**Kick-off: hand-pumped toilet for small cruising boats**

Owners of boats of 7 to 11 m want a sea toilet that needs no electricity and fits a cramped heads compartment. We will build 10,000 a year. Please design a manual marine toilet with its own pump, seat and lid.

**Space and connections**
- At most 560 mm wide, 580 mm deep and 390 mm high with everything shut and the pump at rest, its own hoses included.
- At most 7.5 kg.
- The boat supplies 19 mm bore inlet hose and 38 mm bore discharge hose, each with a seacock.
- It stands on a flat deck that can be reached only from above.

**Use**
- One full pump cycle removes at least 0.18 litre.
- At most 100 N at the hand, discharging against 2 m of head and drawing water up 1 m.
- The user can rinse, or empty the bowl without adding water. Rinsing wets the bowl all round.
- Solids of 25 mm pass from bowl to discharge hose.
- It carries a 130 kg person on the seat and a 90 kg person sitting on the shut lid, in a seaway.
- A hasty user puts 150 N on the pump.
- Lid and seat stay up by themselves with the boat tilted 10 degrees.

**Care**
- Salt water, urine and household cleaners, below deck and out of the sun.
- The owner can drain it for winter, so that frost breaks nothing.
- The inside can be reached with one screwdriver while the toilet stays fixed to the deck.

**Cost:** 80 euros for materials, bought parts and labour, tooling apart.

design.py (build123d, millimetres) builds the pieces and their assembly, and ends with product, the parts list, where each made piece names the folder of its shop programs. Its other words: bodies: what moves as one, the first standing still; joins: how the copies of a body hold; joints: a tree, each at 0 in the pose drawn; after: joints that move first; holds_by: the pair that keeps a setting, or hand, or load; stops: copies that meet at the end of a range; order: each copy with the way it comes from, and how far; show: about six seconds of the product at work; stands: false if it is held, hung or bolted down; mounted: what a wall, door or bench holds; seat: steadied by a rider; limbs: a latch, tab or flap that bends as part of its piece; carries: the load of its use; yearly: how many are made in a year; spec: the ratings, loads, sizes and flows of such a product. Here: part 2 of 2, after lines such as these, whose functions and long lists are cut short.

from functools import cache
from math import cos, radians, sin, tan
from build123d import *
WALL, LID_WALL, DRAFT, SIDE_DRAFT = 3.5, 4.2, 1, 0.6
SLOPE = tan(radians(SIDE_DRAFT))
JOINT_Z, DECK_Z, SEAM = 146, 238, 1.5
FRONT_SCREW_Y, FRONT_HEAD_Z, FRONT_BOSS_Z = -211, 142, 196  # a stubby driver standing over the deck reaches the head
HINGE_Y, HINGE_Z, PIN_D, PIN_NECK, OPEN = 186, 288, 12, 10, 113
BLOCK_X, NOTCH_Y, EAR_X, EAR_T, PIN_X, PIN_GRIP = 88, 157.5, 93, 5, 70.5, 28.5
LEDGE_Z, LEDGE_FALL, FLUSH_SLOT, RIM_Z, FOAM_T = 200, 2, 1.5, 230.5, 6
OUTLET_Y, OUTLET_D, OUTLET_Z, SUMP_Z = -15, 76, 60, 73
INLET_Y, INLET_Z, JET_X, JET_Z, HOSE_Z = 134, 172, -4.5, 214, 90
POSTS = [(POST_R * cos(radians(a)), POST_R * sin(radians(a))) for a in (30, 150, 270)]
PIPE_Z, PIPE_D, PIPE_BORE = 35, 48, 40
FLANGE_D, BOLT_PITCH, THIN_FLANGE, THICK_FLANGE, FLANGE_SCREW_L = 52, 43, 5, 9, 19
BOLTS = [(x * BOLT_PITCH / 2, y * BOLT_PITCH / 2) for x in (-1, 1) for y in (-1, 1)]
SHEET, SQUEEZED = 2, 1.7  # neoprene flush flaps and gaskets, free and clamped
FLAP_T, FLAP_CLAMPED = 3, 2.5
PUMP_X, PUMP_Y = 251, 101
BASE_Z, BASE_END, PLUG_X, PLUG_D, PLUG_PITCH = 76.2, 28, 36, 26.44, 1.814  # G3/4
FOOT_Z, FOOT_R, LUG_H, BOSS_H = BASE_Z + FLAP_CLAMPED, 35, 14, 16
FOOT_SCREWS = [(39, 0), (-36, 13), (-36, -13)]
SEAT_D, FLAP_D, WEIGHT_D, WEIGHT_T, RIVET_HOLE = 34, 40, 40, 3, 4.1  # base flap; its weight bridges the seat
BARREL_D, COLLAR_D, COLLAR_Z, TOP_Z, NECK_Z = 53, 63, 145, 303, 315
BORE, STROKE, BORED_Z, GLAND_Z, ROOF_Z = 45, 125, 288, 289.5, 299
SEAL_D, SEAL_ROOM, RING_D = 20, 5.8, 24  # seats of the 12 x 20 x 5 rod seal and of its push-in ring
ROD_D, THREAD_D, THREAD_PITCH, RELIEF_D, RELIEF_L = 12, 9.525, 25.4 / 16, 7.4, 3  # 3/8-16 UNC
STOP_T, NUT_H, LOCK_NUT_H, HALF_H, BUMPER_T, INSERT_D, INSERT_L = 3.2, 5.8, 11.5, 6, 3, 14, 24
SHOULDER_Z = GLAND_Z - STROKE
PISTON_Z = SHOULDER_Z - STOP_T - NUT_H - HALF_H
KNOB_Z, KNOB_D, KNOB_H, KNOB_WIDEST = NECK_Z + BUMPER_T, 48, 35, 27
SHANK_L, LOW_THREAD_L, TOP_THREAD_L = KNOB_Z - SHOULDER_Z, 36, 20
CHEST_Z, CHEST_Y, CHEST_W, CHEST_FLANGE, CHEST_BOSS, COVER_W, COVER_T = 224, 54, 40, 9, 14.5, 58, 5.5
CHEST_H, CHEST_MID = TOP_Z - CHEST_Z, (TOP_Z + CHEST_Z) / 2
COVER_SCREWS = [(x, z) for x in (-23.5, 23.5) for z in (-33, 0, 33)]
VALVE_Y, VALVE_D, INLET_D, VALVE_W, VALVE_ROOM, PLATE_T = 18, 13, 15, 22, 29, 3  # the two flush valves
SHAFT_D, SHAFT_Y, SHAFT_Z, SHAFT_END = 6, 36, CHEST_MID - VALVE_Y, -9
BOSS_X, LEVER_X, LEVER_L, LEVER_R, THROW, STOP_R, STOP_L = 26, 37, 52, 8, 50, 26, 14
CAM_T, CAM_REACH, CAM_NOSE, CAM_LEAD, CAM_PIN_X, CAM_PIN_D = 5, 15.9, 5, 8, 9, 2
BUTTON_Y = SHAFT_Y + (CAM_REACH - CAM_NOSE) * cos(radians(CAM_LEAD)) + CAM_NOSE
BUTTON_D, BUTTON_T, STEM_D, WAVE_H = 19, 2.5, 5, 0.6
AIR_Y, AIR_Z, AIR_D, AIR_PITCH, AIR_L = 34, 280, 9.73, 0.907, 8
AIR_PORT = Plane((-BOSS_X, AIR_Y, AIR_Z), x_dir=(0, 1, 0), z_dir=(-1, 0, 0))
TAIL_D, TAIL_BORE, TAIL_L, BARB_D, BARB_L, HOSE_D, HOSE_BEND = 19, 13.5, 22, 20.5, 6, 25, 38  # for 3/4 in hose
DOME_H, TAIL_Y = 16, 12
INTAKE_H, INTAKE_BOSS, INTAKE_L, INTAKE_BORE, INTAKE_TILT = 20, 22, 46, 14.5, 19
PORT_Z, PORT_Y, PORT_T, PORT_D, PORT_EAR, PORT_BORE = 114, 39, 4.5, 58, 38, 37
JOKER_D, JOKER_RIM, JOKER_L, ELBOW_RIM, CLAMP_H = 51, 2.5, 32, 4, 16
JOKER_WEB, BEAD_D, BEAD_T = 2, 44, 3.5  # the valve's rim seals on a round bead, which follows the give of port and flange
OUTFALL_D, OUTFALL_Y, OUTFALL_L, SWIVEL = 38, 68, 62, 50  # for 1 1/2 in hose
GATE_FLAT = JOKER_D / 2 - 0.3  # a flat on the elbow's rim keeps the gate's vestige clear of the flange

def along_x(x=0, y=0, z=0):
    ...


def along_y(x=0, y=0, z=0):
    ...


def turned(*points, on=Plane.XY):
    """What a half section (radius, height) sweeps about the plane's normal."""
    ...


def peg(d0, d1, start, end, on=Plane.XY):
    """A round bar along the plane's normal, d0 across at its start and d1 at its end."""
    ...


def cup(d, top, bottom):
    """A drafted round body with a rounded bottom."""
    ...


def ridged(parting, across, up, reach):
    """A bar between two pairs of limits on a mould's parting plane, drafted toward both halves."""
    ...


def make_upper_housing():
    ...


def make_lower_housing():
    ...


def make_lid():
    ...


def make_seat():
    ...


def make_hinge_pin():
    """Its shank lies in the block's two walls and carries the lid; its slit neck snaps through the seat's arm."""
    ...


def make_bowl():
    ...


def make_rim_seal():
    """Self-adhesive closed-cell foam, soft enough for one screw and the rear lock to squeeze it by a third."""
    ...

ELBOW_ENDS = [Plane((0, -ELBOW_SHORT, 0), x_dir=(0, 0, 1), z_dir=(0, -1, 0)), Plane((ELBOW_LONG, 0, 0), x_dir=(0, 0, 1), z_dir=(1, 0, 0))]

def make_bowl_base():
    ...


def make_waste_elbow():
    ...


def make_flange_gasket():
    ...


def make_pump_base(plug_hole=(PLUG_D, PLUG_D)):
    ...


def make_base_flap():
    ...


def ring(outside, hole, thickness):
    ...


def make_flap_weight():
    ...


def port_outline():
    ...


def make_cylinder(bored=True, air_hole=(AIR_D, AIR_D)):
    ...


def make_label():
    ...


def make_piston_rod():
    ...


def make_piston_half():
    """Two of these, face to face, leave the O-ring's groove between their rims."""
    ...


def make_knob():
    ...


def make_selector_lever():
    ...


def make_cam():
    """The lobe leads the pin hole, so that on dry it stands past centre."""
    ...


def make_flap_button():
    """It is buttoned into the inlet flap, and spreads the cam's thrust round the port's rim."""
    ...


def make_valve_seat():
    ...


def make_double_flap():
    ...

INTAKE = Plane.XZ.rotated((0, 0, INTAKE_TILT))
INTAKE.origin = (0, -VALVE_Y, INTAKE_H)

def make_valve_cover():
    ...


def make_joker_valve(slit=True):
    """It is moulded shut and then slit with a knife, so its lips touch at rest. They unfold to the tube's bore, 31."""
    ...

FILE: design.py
def outer_bend(inset=0.0):
    """Rounds the discharge elbow about its inner corner, so that the flange can be threaded round it."""
    with BuildPart() as limit:
        with BuildSketch(Plane.XZ):
            with Locations((inset - 23, OUTFALL_Y + 23 - inset)):
                RectangleRounded(200, 200, 44 - inset, align=(Align.MIN, Align.MAX))
        extrude(amount=23 - inset, both=True)
        fillet(edges().filter_by(Plane.XZ), 22 - inset)
    return limit.part

def outfall_rooms():
    """The discharge elbow's two bores."""
    bores = Rot(180, 0, 0) * cup(PORT_BORE, 0, -OUTFALL_Y - 18), peg(OUTFALL_D - 7.6, OUTFALL_D - 6.4, 0, OUTFALL_L, along_x(z=OUTFALL_Y))
    return [bore & outer_bend(WALL) for bore in bores]


def make_discharge_elbow():
    r = OUTFALL_D / 2
    with BuildPart() as part:
        add(cup(PORT_BORE + 2 * WALL, 0, -OUTFALL_Y - 21.5), rotation=(180, 0, 0))
        add(turned((0, 0), (r - 0.3, 0), (r - 0.3, OUTFALL_L - 9), (r + 0.5, OUTFALL_L - 8), (r - 0.6, OUTFALL_L), (0, OUTFALL_L), on=along_x(z=OUTFALL_Y)))
        add(outer_bend(), mode=Mode.INTERSECT)
        add(turned((0, 0), (JOKER_D / 2 + 0.5, 0), (JOKER_D / 2 + 0.5, ELBOW_RIM - 0.1), (JOKER_D / 2 - 4.5, ELBOW_RIM), (0, ELBOW_RIM)))
        add(outfall_rooms(), mode=Mode.SUBTRACT)
        add(ridged(Plane.XZ, (-GATE_FLAT, 2 * OUTFALL_L), (-5, 2 * OUTFALL_Y), JOKER_D), mode=Mode.INTERSECT)
    return part.part


def make_discharge_flange():
    r, step = JOKER_D / 2, JOKER_RIM + ELBOW_RIM
    with BuildPart() as part:
        extrude(port_outline(), 5, taper=DRAFT)
        add(peg(PORT_D - 0.4, PORT_D - 0.8, 0, step + 4))
        add(turned((0, 0), (r + 0.9, 0), (r + 0.8, step - 0.1), (r - 1.4, step - 0.05), (r - 1.2, step + 4), (0, step + 4)), mode=Mode.SUBTRACT)
        with GridLocations(2 * PORT_EAR, 0, 2, 1):
            add(peg(14, 13.2, 0, CLAMP_H))
            add(peg(5.3, 4.9, 0, CLAMP_H), mode=Mode.SUBTRACT)
    return part.part


def make_bumper():
    return ring(23, ROD_D - 0.5, BUMPER_T)


# Bought parts
def make_pan_screw(d, length):
    r, head, high = d / 2, 0.95 * d, 0.83 * d
    with BuildPart() as part:
        add(turned((0, -length), (0.2 * r, -length), (r, 0.8 * d - length), (r, 0), (head, 0), (head, 0.5 * high), (0.66 * head, high), (0, high)))
        with Locations((0, 0, high)):
            for angle in (0, 90):
                Box(d, 0.2 * d, high, rotation=(0, 0, angle), mode=Mode.SUBTRACT)
    return part.part


def make_flange_screw():
    with BuildPart() as part:
        add(turned((0, -FLANGE_SCREW_L), (0.5, -FLANGE_SCREW_L), (2.1, 3 - FLANGE_SCREW_L), (2.1, 0), (0, 0)))
        with BuildSketch():
            RegularPolygon(7 / 2, 6, major_radius=False)
        extrude(amount=2.8)
    return part.part


def make_nut(flats, height):
    with BuildPart() as part:
        with BuildSketch():
            RegularPolygon(14.3 / 2, 6, major_radius=False)
            Circle(THREAD_D / 2, mode=Mode.SUBTRACT)
        extrude(amount=flats)
        add(ring(14, THREAD_D, height))
    return part.part


def make_o_ring(bore, cord):
    with BuildPart() as part:
        Torus((bore + cord) / 2, cord / 2)
    return part.part


def make_rod_seal():
    return turned((6.2, 0), (9.8, 0), (10.4, -4.1), (9.5, -5), (8.8, -5), (8, -2.8), (7.2, -5), (6.5, -5), (5.6, -4.1))


def make_seal_ring():
    r = RING_D / 2
    return turned((7, 0), (r - 0.8, 0), (r + 0.1, -0.5), (r + 0.1, -0.9), (r - 0.9, -0.4), (7, -0.4))


def make_knob_insert():
    r, t = INSERT_D / 2, THREAD_D / 2
    return turned((t, 0), (r, 0), (r, 10), (r - 1, 10), (r - 1, 14), (r, 14), (r, INSERT_L), (0, INSERT_L), (0, INSERT_L - 2), (t, INSERT_L - 2))


def make_rivet(grip):
    return turned((0, 2.4), (2.2, 1.7), (3.5, 0), (2, 0), (2, -grip), (3.5, -grip), (2.2, -grip - 1.7), (0, -grip - 2.4))


def make_retaining_ring():
    return turned((SHAFT_D / 2 - 0.1, 0.9), (4.5, 0), (7.5, 0), (7.5, 0.4), (4.6, 0.4), (SHAFT_D / 2 - 0.1, 1.3))


def make_drain_plug():
    with BuildPart() as part:
        add(turned((0, 0), (10, 0), (10, -13), (PLUG_D / 2, -13), (PLUG_D / 2, 0), (17, 0), (17, 3), (0, 3)))
        with BuildSketch(Plane.XY.offset(3)):
            RectangleRounded(14, 14, 2)
        extrude(amount=9)
    return part.part


def make_air_valve():
    with BuildPart() as part:
        add([peg(AIR_D, AIR_D, -AIR_L, 0), peg(15, 15, 0, 2)])
        with BuildSketch(Plane.XY.offset(2)):
            RegularPolygon(13 / 2, 6, major_radius=False)
        extrude(amount=9)
    return part.part


def make_flush_hose():
    tail_y, tail_z = PUMP_Y + CHEST_Y + SQUEEZED + DOME_H + 1, CHEST_MID + TAIL_Y
    with BuildPart() as part:
        with BuildLine() as path:  # behind the housing
            FilletPolyline((PUMP_X, tail_y, tail_z), (PUMP_X, tail_y + 50, tail_z), (195, 245, 190), (0, 280, HOSE_Z),
                           (0, INLET_Y, HOSE_Z), (0, INLET_Y, INLET_Z + TAIL_L), radius=HOSE_BEND)
        with BuildSketch(along_y(PUMP_X, tail_y, tail_z)):
            Circle(HOSE_D / 2)
            Circle(TAIL_D / 2, mode=Mode.SUBTRACT)
        sweep(path=path.line)
    return part.part


def make_hose_clamp():
    r = HOSE_D / 2 - 0.3
    with BuildPart() as part:
        add(ring(2 * r + 1.4, 2 * r, 9))
        add([peg(8, 8, -7, 7, along_y(r + 4.2, 0, 4.5)), peg(6, 6, 7, 13, along_y(r + 4.2, 0, 4.5))])  # worm housing and screw
    return part.part


if __name__ == "__main__":
    pump, sump, elbow = Pos(PUMP_X, PUMP_Y), Pos(0, OUTLET_Y), Pos(0, PUMP_Y, PIPE_Z)
    chest = pump * along_y(0, CHEST_Y, CHEST_MID).location
    cover = chest * Pos(0, 0, SQUEEZED)
    shaft = pump * along_x(0, SHAFT_Y, SHAFT_Z).location
    port = pump * along_y(0, PORT_Y, PORT_Z).location
    drain = pump * along_x(PLUG_X, 0, PIPE_Z).location
    hinge = along_x(0, HINGE_Y, HINGE_Z).location
    ends = [elbow * end.location for end in ELBOW_ENDS]
    flip, give = Rot(180, 0, 0), (SHEET - SQUEEZED) / 2
    washer_t = 0.8
    washers = [end * flip * Pos(x, y, THIN_FLANGE - (BOLT_PITCH - 9) / 2 * SLOPE) for end in ends for x, y in BOLTS]
    pin, gasket, half, clamp = make_hinge_pin(), make_flange_gasket(), make_piston_half(), make_hose_clamp()
    small_screw, large_screw, port_screw, flange_screw = make_pan_screw(4.8, 19), make_pan_screw(6.3, 32), make_pan_screw(6.3, 19), make_flange_screw()
    washer, shaft_ring = ring(9, 4.3, washer_t), make_o_ring(5.5, 2)
    assembly = Compound(children=[
        Location() * make_lower_housing(),  # Lower housing-1
        Location() * make_upper_housing(),  # Upper housing-1
        Location() * make_lid(),  # Lid-1
        Location() * make_seat(),  # Seat-1
        *[hinge * side * Pos(0, 0, PIN_X) * pin for side in (Location(), flip)],  # Hinge pin
        Location() * make_bowl(),  # Bowl-1
        Pos(0, 0, DECK_Z - WALL - FOAM_T) * make_rim_seal(),  # Rim seal-1
        sump * Pos(0, 0, SUMP_Z - 2) * make_o_ring(75, 4),  # Bowl O-ring-1
        sump * make_bowl_base(),  # Bowl base-1
        elbow * make_waste_elbow(),  # Waste elbow-1
        *[end * Pos(0, 0, -give) * gasket for end in ends],  # Flange gasket
        *[place * washer for place in washers],  # Washer
        *[place * Pos(0, 0, washer_t) * flange_screw for place in washers],  # Flange screw
        pump * make_pump_base(),  # Pump base-1
        drain * Pos(0, 0, -give) * ring(34, 26.5, SHEET),  # Plug seal-1
        drain * Pos(0, 0, SQUEEZED) * make_drain_plug(),  # Drain plug-1
        pump * Pos(0, 0, BASE_Z - (FLAP_T - FLAP_CLAMPED) / 2) * make_base_flap(),  # Base flap-1
        pump * Pos(0, 0, FOOT_Z) * make_flap_weight(),  # Flap weight-1
        pump * Pos(0, 0, BASE_Z - washer_t) * washer,  # Washer-9

        pump * Pos(0, 0, FOOT_Z + WEIGHT_T) * make_rivet(WEIGHT_T + FLAP_CLAMPED + washer_t),  # Rivet-1
        pump * make_cylinder(),  # Cylinder-1
        pump * Pos(0, 34, TOP_Z) * make_label(),  # Label-1
        pump * Pos(0, 0, ROOF_Z) * make_rod_seal(),  # Rod seal-1
        pump * Pos(0, 0, ROOF_Z - SEAL_ROOM) * make_seal_ring(),  # Seal ring-1
        pump * Pos(0, 0, SHOULDER_Z) * make_piston_rod(),  # Piston rod-1
        pump * Pos(0, 0, NECK_Z) * make_bumper(),  # Bumper-1
        pump * Pos(0, 0, KNOB_Z) * make_knob(),  # Knob-1
        pump * Pos(0, 0, KNOB_Z) * make_knob_insert(),  # Knob insert-1
        pump * Pos(0, 0, SHOULDER_Z - STOP_T) * ring(31.8, 9.8, STOP_T),  # Stop washer-1
        pump * Pos(0, 0, PISTON_Z + HALF_H) * make_nut(NUT_H, NUT_H),  # Piston nut-1
        pump * Pos(0, 0, PISTON_Z - HALF_H) * flip * make_nut(8.3, LOCK_NUT_H),  # Lock nut-1
        *[pump * Pos(0, 0, PISTON_Z) * side * half for side in (Location(), flip)],  # Piston half
        pump * Pos(0, 0, PISTON_Z) * make_o_ring(36, 5),  # Piston O-ring-1
        pump * Pos(0, SHAFT_Y, SHAFT_Z) * make_selector_lever(),  # Selector lever-1
        shaft * make_cam(),  # Cam-1
        shaft * along_x(-5, 0, CAM_PIN_X).location * ring(CAM_PIN_D, 1.2, 10),  # Cam pin-1
        *[shaft * Pos(0, 0, BOSS_X - depth) * shaft_ring for depth in (4.1, 1.4)],  # Shaft O-ring
        shaft * Pos(0, 0, BOSS_X) * ring(12, 6.4, WAVE_H),  # Shaft washer-1
        shaft * Pos(0, 0, BOSS_X + WAVE_H) * make_retaining_ring(),  # Retaining ring-1
        pump * AIR_PORT.location * make_air_valve(),  # Air valve-1
        chest * Pos(0, 0, -PLATE_T) * make_valve_seat(),  # Valve seat-1
        chest * Pos(0, 0, -give) * make_double_flap(),  # Double flap-1
        chest * Pos(0, -VALVE_Y, BUTTON_Y - CHEST_Y) * make_flap_button(),  # Flap button-1
        cover * make_valve_cover(),  # Valve cover-1
        *[cover * Pos(x, y, COVER_T) * small_screw for x, y in COVER_SCREWS],  # Small screw
        *[sump * Pos(x, y, SUMP_Z) * small_screw for x, y in POSTS],  # Small screw
        Pos(0, FRONT_SCREW_Y, FRONT_HEAD_Z) * flip * make_pan_screw(4.8, 70),  # Front screw-1
        port * Pos(0, 0, (JOKER_RIM - JOKER_WEB) / 2) * make_joker_valve(),  # Joker valve-1
        port * Pos(0, 0, JOKER_RIM) * Rot(0, 0, -SWIVEL) * make_discharge_elbow(),  # Discharge elbow-1
        port * make_discharge_flange(),  # Discharge flange-1
        *[pump * Pos(x, y, FOOT_Z + LUG_H - (abs(x) - 6) * SLOPE) * large_screw for x, y in FOOT_SCREWS],  # Large screw
        *[port * flip * Pos(x, 0, PORT_T - (PORT_EAR - 6) * SLOPE) * port_screw for x in (-PORT_EAR, PORT_EAR)],  # Port screw
        Location() * make_flush_hose(),  # Flush hose-1
        cover * Pos(0, TAIL_Y, DOME_H + TAIL_L - BARB_L - 10) * Rot(0, 0, -20) * clamp,  # Hose clamp-1
        Pos(0, INLET_Y, INLET_Z + BARB_L + 1) * Rot(0, 0, 90) * clamp,  # Hose clamp-2
    ])


WHITE = "#f2f1ec plastic"


def made(name, material, finish=WHITE, **words):
    return {name: {"folder": name.lower().replace(" ", "_"), "material": material, "finish": finish, **words}}


def bought(name, sold_as, material, finish, **words):
    return {name: {"bought": sold_as, "material": material, "finish": finish, **words}}


def thread(male, d, pitch, start, end):
    return [{"male": male, "d": d, "pitch": pitch, "from": start, "to": end}]


def copies(name, first, last):
    return [f"{name}-{n}" for n in range(first, last + 1)]


def put(what, way=None, travel=40, **words):
    step = {"put": [what] if isinstance(what, str) else what, **words}
    return {**step, "from": way, "travel": travel} if way else step


UP, DOWN, RIGHT, LEFT, REAR, FRONT = [0, 0, 1], [0, 0, -1], [1, 0, 0], [-1, 0, 0], [0, 1, 0], [0, -1, 0]
STAINLESS, NITRILE = ("stainless steel 316", "stainless steel"), ("rubber NBR", "black rubber")
FLAP_FACE = PUMP_Y + CHEST_Y + SQUEEZED / 2
INTAKE_MOUTH = (along_y(PUMP_X, PUMP_Y + CHEST_Y + SQUEEZED, CHEST_MID).location * INTAKE.location * Pos(0, 0, INTAKE_L - 3)).position
OVER_PISTON = [PUMP_X - 15, PUMP_Y, CHEST_MID]
BASE_LIFT, DELIVERY_LIFT, INLET_LIFT = 72, 30, 23  # degrees that the flaps open
LIPS = {f"lip {n}": corner for n, corner in enumerate([(1, 1), (-1, 1), (-1, -1), (1, -1)], 1)}
LIP_SPAN, LIP_ROOT, LIP_LIFT = 10, 8, 20
LIPS_OPEN, LIPS_SHUT = dict.fromkeys(LIPS, LIP_LIFT), dict.fromkeys(LIPS, 0)
OUTFALL_MOUTH = (along_y(PUMP_X, PUMP_Y + PORT_Y + JOKER_RIM, PORT_Z).location * Rot(0, 0, -SWIVEL) * Pos(OUTFALL_L - 15, 0, OUTFALL_Y)).position
UNDER_PISTON = [PUMP_X, PUMP_Y + 20, PORT_Z]
SWIVEL_ENDS = [-36.6, 260.4]  # where the elbow's tail meets the housings

stroke_up = {"move": {"pump.slide": STROKE, "base flap": BASE_LIFT, "delivery flap": DELIVERY_LIFT, "inlet flap": 0, **LIPS_SHUT}, "seconds": 0.6}
stroke_down = {"move": {"pump.slide": 0, "base flap": 0, "delivery flap": 0, "inlet flap": INLET_LIFT, **LIPS_OPEN}, "seconds": 0.6}
dry_stroke_down = {"move": {"pump.slide": 0, "base flap": 0, "delivery flap": 0, **LIPS_OPEN}, "seconds": 0.6}

product = {
    "name": "Manual marine toilet",
    "yearly": 10000,
    "pieces": {
        **made("Lower housing", "ABS"), **made("Upper housing", "ABS"), **made("Lid", "ABS"), **made("Seat", "ABS"),
        **made("Hinge pin", "acetal (POM)"), **made("Bowl", "PP"), **made("Rim seal", "foam", "black rubber"),
        **made("Bowl base", "PP-GF30"), **made("Waste elbow", "PP-GF30"), **made("Flange gasket", "rubber CR", "black rubber"),
        **made("Pump base", "PP-GF30", threads=thread(False, PLUG_D, PLUG_PITCH, [BASE_END - 4, 0, PIPE_Z], [PLUG_X, 0, PIPE_Z])),
        **made("Base flap", "rubber CR", "black rubber"), **made("Flap weight", "brass C260", "brass"),
        **made("Cylinder", "ABS", threads=thread(False, AIR_D, AIR_PITCH, [-BOSS_X, AIR_Y, AIR_Z], [AIR_L + 1 - BOSS_X, AIR_Y, AIR_Z])),
        **made("Label", "PVC", "#333333 plastic"),
        **made("Piston rod", "brass C360", "brass", threads=thread(True, THREAD_D, THREAD_PITCH, [0, 0, -RELIEF_L], [0, 0, -LOW_THREAD_L])
               + thread(True, THREAD_D, THREAD_PITCH, [0, 0, SHANK_L + RELIEF_L], [0, 0, SHANK_L + TOP_THREAD_L])),
        **made("Bumper", "rubber EPDM", "#e4e4e0 plastic"), **made("Knob", "bakelite", "black plastic"),
        **made("Piston half", "acetal (POM)"), **made("Selector lever", *STAINLESS), **made("Cam", "acetal (POM)"),
        **made("Valve seat", "acetal (POM)"), **made("Flap button", "acetal (POM)"),
        **made("Double flap", "rubber CR", "black rubber"), **made("Valve cover", "PP-GF30"),
        **made("Joker valve", "rubber CR", "black rubber"), **made("Discharge elbow", "PP"), **made("Discharge flange", "PP-GF30"),
        **bought("Small screw", "TAPPING 4.8x19", *STAINLESS), **bought("Large screw", "TAPPING 6.3x32", *STAINLESS),
        **bought("Front screw", "TAPPING 4.8x70", *STAINLESS),
        **bought("Port screw", "TAPPING 6.3x19", *STAINLESS),  # short enough for its point to stay inside the flange
        **bought("Flange screw", "hexagon head tapping screw ISO 1479 ST4.2 x 19, A4", *STAINLESS, threads=thread(True, 4.2, -1.4, [0, 0, 0], [0, 0, -FLANGE_SCREW_L])),
        **bought("Washer", "ISO7089 M4", *STAINLESS),
        **bought("Shaft washer", "wave spring washer 6.4 x 12 x 0.2, for 6 mm shaft, 45 N, A4", *STAINLESS, flexible=True),
        **bought("Retaining ring", "push-on retaining ring for a 6 mm shaft, stainless", "stainless spring steel 301", "blackened steel", flexible=True),
        **bought("Seal ring", "push-in retaining ring for a 24 mm bore, A4", *STAINLESS, flexible=True),
        **bought("Cam pin", "spring pin ISO 8752 2 x 10, A4", *STAINLESS, flexible=True),
        **bought("Rivet", "RIVET 4x6.3", "brass C260", "brass"),
        **bought("Stop washer", "flat washer 3/8 x 1 1/4 x 1/8 in, brass", "brass C260", "brass"),
        # its sealant stops the way along the thread, from the waste under the piston to the flush water over it
        **bought("Piston nut", "thin nut 3/8-16 UNC, brass, precoated with thread sealant", "brass C360", "brass",
                 threads=thread(False, THREAD_D, THREAD_PITCH, [0, 0, 0], [0, 0, NUT_H])),
        **bought("Lock nut", "nylon-insert nut 3/8-16 UNC, brass", "brass C360", "brass", threads=thread(False, THREAD_D, THREAD_PITCH, [0, 0, 0], [0, 0, LOCK_NUT_H])),
        **bought("Knob insert", "knurled blind mould-in insert 3/8-16 UNC, brass", "brass C360", "brass",
                 threads=thread(False, THREAD_D, THREAD_PITCH, [0, 0, 0], [0, 0, INSERT_L - 2])),
        **bought("Piston O-ring", "ORING 36x5", *NITRILE), **bought("Shaft O-ring", "ORING 5.5x2", *NITRILE), **bought("Bowl O-ring", "ORING 75x4", *NITRILE),
        **bought("Rod seal", "U-cup rod seal 12 x 20 x 5, NBR", *NITRILE),
        **bought("Plug seal", "flat sealing washer G3/4, 26.5 x 34 x 2, white EPDM", "rubber EPDM", "#e4e4e0 plastic"),
        **bought("Drain plug", "flanged drain plug G3/4, square head, PP", "PP", WHITE, threads=thread(True, PLUG_D, PLUG_PITCH, [0, 0, 0], [0, 0, -13])),
        **bought("Air valve", "vacuum relief valve G1/8 with its face seal, opens at 0.3 bar, PP", "PP", WHITE,
                 threads=thread(True, AIR_D, AIR_PITCH, [0, 0, 0], [0, 0, -AIR_L])),
        **bought("Flush hose", "spiral-reinforced white EPDM water hose 19 x 25", "rubber EPDM", WHITE, tube=HOSE_D),
        **bought("Hose clamp", "worm drive hose clip 16-27 x 9, A4", *STAINLESS),
    },
    "bodies": {
        "frame": ["Lower housing-1"],
        "lid": ["Lid-1"],
        "seat": ["Seat-1", *copies("Hinge pin", 1, 2)],  # the pins are captive in the arms, but may turn in them
        "plunger": ["Piston rod-1", "Knob-1", "Knob insert-1", "Bumper-1", "Stop washer-1", "Piston O-ring-1", "Piston nut-1", "Lock nut-1", *copies("Piston half", 1, 2)],
        "selector": ["Selector lever-1", "Cam-1", "Cam pin-1", "Retaining ring-1"],
        "outfall": ["Discharge elbow-1"],
    },
    "joins": [
        ["Upper housing-1", "Lower housing-1", "snap"], ["Label-1", "Cylinder-1", "glue"], ["Rim seal-1", "Upper housing-1", "glue"],
        ["Rod seal-1", "Cylinder-1", "press"], ["Seal ring-1", "Cylinder-1", "press"], ["Flap button-1", "Double flap-1", "snap"],
        ["Knob-1", "Knob insert-1", "overmould"], ["Bumper-1", "Piston rod-1", "press"],
        ["Cam pin-1", "Selector lever-1", "press"], ["Retaining ring-1", "Selector lever-1", "press"],
        *[[pin, "Seat-1", "snap"] for pin in copies("Hinge pin", 1, 2)],
        *[[clamp, "Flush hose-1", "clamp"] for clamp in copies("Hose clamp", 1, 2)],
    ],
    "joints": [
        {"name": "lid", "type": "hinge", "on": "frame", "moves": "lid", "at": [0, HINGE_Y, HINGE_Z], "axis": LEFT, "range": [0, OPEN], "holds_by": "hand"},
        {"name": "seat", "type": "hinge", "on": "frame", "moves": "seat", "at": [0, HINGE_Y, HINGE_Z], "axis": LEFT, "range": [0, OPEN],
         "after": {"lid": OPEN}, "holds_by": "hand"},
        {"name": "pump", "type": "turn-slide", "on": "frame", "moves": "plunger", "at": [PUMP_X, PUMP_Y, NECK_Z], "axis": UP, "range": [0, STROKE],
         "holds_by": ["Piston O-ring-1", "Cylinder-1"]},
        {"name": "selector", "type": "hinge", "on": "frame", "moves": "selector", "at": [PUMP_X, PUMP_Y + SHAFT_Y, SHAFT_Z], "axis": RIGHT, "range": [0, THROW],
         "holds_by": ["Shaft washer-1", "Retaining ring-1"]},
        # the elbow is turned toward the boat's hose with the port screws eased; they then clamp it on the joker valve's rim
        {"name": "swivel", "type": "hinge", "on": "frame", "moves": "outfall", "at": [PUMP_X, PUMP_Y + PORT_Y, PORT_Z], "axis": FRONT, "range": SWIVEL_ENDS,
         "holds_by": ["Joker valve-1", "Discharge elbow-1"]},
    ],
    "stops": [
        {"joint": "lid", "at": 0, "between": ["Lid-1", "Seat-1"]}, {"joint": "lid", "at": OPEN, "between": ["Lid-1", "Upper housing-1"]},
        {"joint": "seat", "at": 0, "between": ["Seat-1", "Upper housing-1"]}, {"joint": "seat", "at": OPEN, "between": ["Seat-1", "Lid-1"]},
        {"joint": "pump.slide", "at": 0, "between": ["Bumper-1", "Cylinder-1"]}, {"joint": "pump.slide", "at": STROKE, "between": ["Stop washer-1", "Cylinder-1"]},
        *[{"joint": "selector", "at": angle, "between": ["Selector lever-1", "Cylinder-1"]} for angle in (0, THROW)],
        *[{"joint": "swivel", "at": angle, "between": ["Discharge elbow-1", housing]} for angle, housing in zip(SWIVEL_ENDS, ("Lower housing-1", "Upper housing-1"))],
    ],
    "limbs": [  # water moves the flaps and the lips
        {"name": "base flap", "of": "Base flap-1", "box": [[-FLAP_D / 2, -FLAP_D / 2 - 0.2, -1], [FLAP_D / 2 + 0.2, FLAP_D / 2 + 0.2, FLAP_T + 1]],
         "at": [PUMP_X - FLAP_D / 2, PUMP_Y, BASE_Z + FLAP_CLAMPED / 2], "axis": FRONT, "range": [0, BASE_LIFT], "with": ["Flap weight-1", "Rivet-1", "Washer-9"]},
        *[{"name": name, "of": "Double flap-1", "box": [[-VALVE_W / 2 - 1, y - VALVE_W / 2 - 1, -1], [VALVE_W / 2 + 1, y + VALVE_W / 2, SHEET + 1]],
           "at": [PUMP_X, FLAP_FACE, CHEST_MID + y + VALVE_W / 2], "axis": axis, "range": [0, angle], **words}
          for name, y, axis, angle, words in (("delivery flap", VALVE_Y, RIGHT, DELIVERY_LIFT, {}),
                                              ("inlet flap", -VALVE_Y, LEFT, INLET_LIFT, {"after": {"selector": THROW}, "with": ["Flap button-1"]}))],
        *[{"name": name, "of": "Joker valve-1", "box": [[min(0, x * LIP_SPAN), min(0, y * LIP_SPAN), LIP_ROOT - 2], [max(0, x * LIP_SPAN), max(0, y * LIP_SPAN), JOKER_L + 1]],
           "at": [PUMP_X - x * LIP_SPAN, PUMP_Y + PORT_Y + LIP_ROOT, PORT_Z + y * LIP_SPAN], "axis": [y, 0, x], "range": [0, LIP_LIFT]} for name, (x, y) in LIPS.items()],
    ],
    "order": [
        put("Lower housing-1"),
        {"group": "sump", "steps": [put("Bowl base-1"), put("Flange gasket-1", REAR), put("Waste elbow-1", REAR),
                                    *[put(f"{name}-{n}", path=[[0, 24, 0], [0, 0, z]]) for name in ("Washer", "Flange screw") for n, z in enumerate((-40, -40, 40, 40), 1)]]},
        put("@sump", UP, 220),
        {"group": "base", "steps": [put("Pump base-1"), put("Flange gasket-2", LEFT), put("Plug seal-1", RIGHT), put("Drain plug-1", RIGHT)]},
        put("@base", RIGHT, 150), put(copies("Small screw", 7, 9), UP),
        *[put(f"{name}-{n}", path=[[-24, 0, 0], [0, y, 0], [0, 0, 200]]) for name in ("Washer", "Flange screw") for n, y in enumerate((-10, 10, -10, 10), 5)],
        {"group": "flap", "steps": [put("Base flap-1"), put("Flap weight-1", UP), put("Washer-9", DOWN), put("Rivet-1", UP)]},
        put("@flap", UP),
        {"group": "pump", "steps": [
            put("Cylinder-1"), put("Rod seal-1", DOWN, 230), put("Seal ring-1", DOWN, 230),
            {"group": "knob", "steps": [put("Knob insert-1"), put("Knob-1", UP)]},  # the knob is moulded round its insert, not put on
            {"group": "rod", "steps": [put("Piston rod-1"), put("Bumper-1", UP), put("@knob", UP)]},
            put("@rod", UP, 200),
            *[put(name, DOWN, 110) for name in ("Stop washer-1", "Piston nut-1", "Piston half-1", "Piston O-ring-1", "Piston half-2", "Lock nut-1")],
            {"group": "lever", "steps": [put("Selector lever-1"), *[put(name, LEFT, 45) for name in ("Retaining ring-1", "Shaft washer-1", "Shaft O-ring-2", "Shaft O-ring-1")]]},
            put("Cam-1", REAR), put("@lever", RIGHT, 60), put("Cam pin-1", REAR), put("Air valve-1", LEFT), put("Valve seat-1", REAR),
            {"group": "flaps", "steps": [put("Double flap-1"), put("Flap button-1", FRONT, 10)]}, put("@flaps", REAR),
            put("Valve cover-1", REAR), put(copies("Small screw", 1, 6), REAR), put("Label-1", UP, 10),
            {"group": "discharge", "steps": [put("Discharge elbow-1"), put("Discharge flange-1", along="Discharge elbow-1"), put("Joker valve-1", FRONT)]},
            put("@discharge", REAR), put(copies("Port screw", 1, 2), FRONT, 20)]},
        put("@pump", path=[[0, 0, 15], [150, 0, 0]]), put("Large screw-1", path=[[0, 0, 33], [40, 0, 0]]), put(copies("Large screw", 2, 3), UP, 33),
        put("Bowl O-ring-1", UP, 150), put("Bowl-1", UP, 170),
        # the clips are slid on before the hose is pushed onto its tails, and tightened after
        put("Flush hose-1", in_place="threaded"), put(copies("Hose clamp", 1, 2), along="Flush hose-1"),
        {"group": "top", "steps": [put("Upper housing-1"), put("Seat-1", UP, 80), put("Lid-1", UP, 80), put("Hinge pin-1", LEFT, 36), put("Hinge pin-2", RIGHT, 36),
                                   put("Rim seal-1", DOWN, 100)]},
        put("@top", UP, 220), put("Front screw-1", DOWN, 100),
    ],
    "show": [
        {"move": {"lid": OPEN}, "seconds": 1}, {"move": {"selector": THROW}, "seconds": 0.4}, stroke_up, stroke_down, stroke_up, stroke_down,
        {"move": {"inlet flap": 0, **LIPS_SHUT}, "seconds": 0.1}, {"move": {"selector": 0}, "seconds": 0.4}, stroke_up, dry_stroke_down,
        {"move": LIPS_SHUT, "seconds": 0.1}, {"move": {"lid": 0}, "seconds": 1},
    ],
    "carries": [{"on": ["Seat-1"], "newtons": 1500}, {"on": ["Lid-1"], "newtons": 1000}],
    "spec": {
        "size": [508, None, 349], "grams": 6050,
        # the piston works directly on the water: 2 m of head below it and, on dry, 0.3 bar of suction above
        "work": [{"drive": "pump.slide", "by": "hand", "out": "pump.slide", "travel": STROKE, "newtons": 76}],
        "loads": [{"joint": "pump.slide", "newtons": 200}, {"joint": "selector", "newtons": 100}, {"in": "Cylinder-1", "bar": 1}],
        "flows": [
            {"of": "sea water", "bar": 0.5, "bore": 6, "in": list(INTAKE_MOUTH), "out": OVER_PISTON,
             "open": {"selector": THROW, "inlet flap": INLET_LIFT}, "shut": {"selector": 0, "inlet flap": 0}},
            {"of": "sea water", "bar": 0.5, "bore": 6, "in": OVER_PISTON, "out": [JET_X - 5, INLET_Y, JET_Z - 6],
             "open": {"delivery flap": DELIVERY_LIFT}, "shut": {"delivery flap": 0}},
            {"of": "sea water", "bar": 0.5, "bore": 30, "in": [0, OUTLET_Y, OUTLET_Z + 3], "out": UNDER_PISTON,
             "open": {"pump.slide": STROKE, "base flap": BASE_LIFT}, "shut": {"pump.slide": STROKE, "base flap": 0}},
            {"of": "sea water", "bar": 0.5, "bore": 16, "in": UNDER_PISTON, "out": list(OUTFALL_MOUTH), "open": LIPS_OPEN, "shut": LIPS_SHUT}],
    },
    "stands": False,
    "mounted": ["Lower housing-1", "Pump base-1"],
}
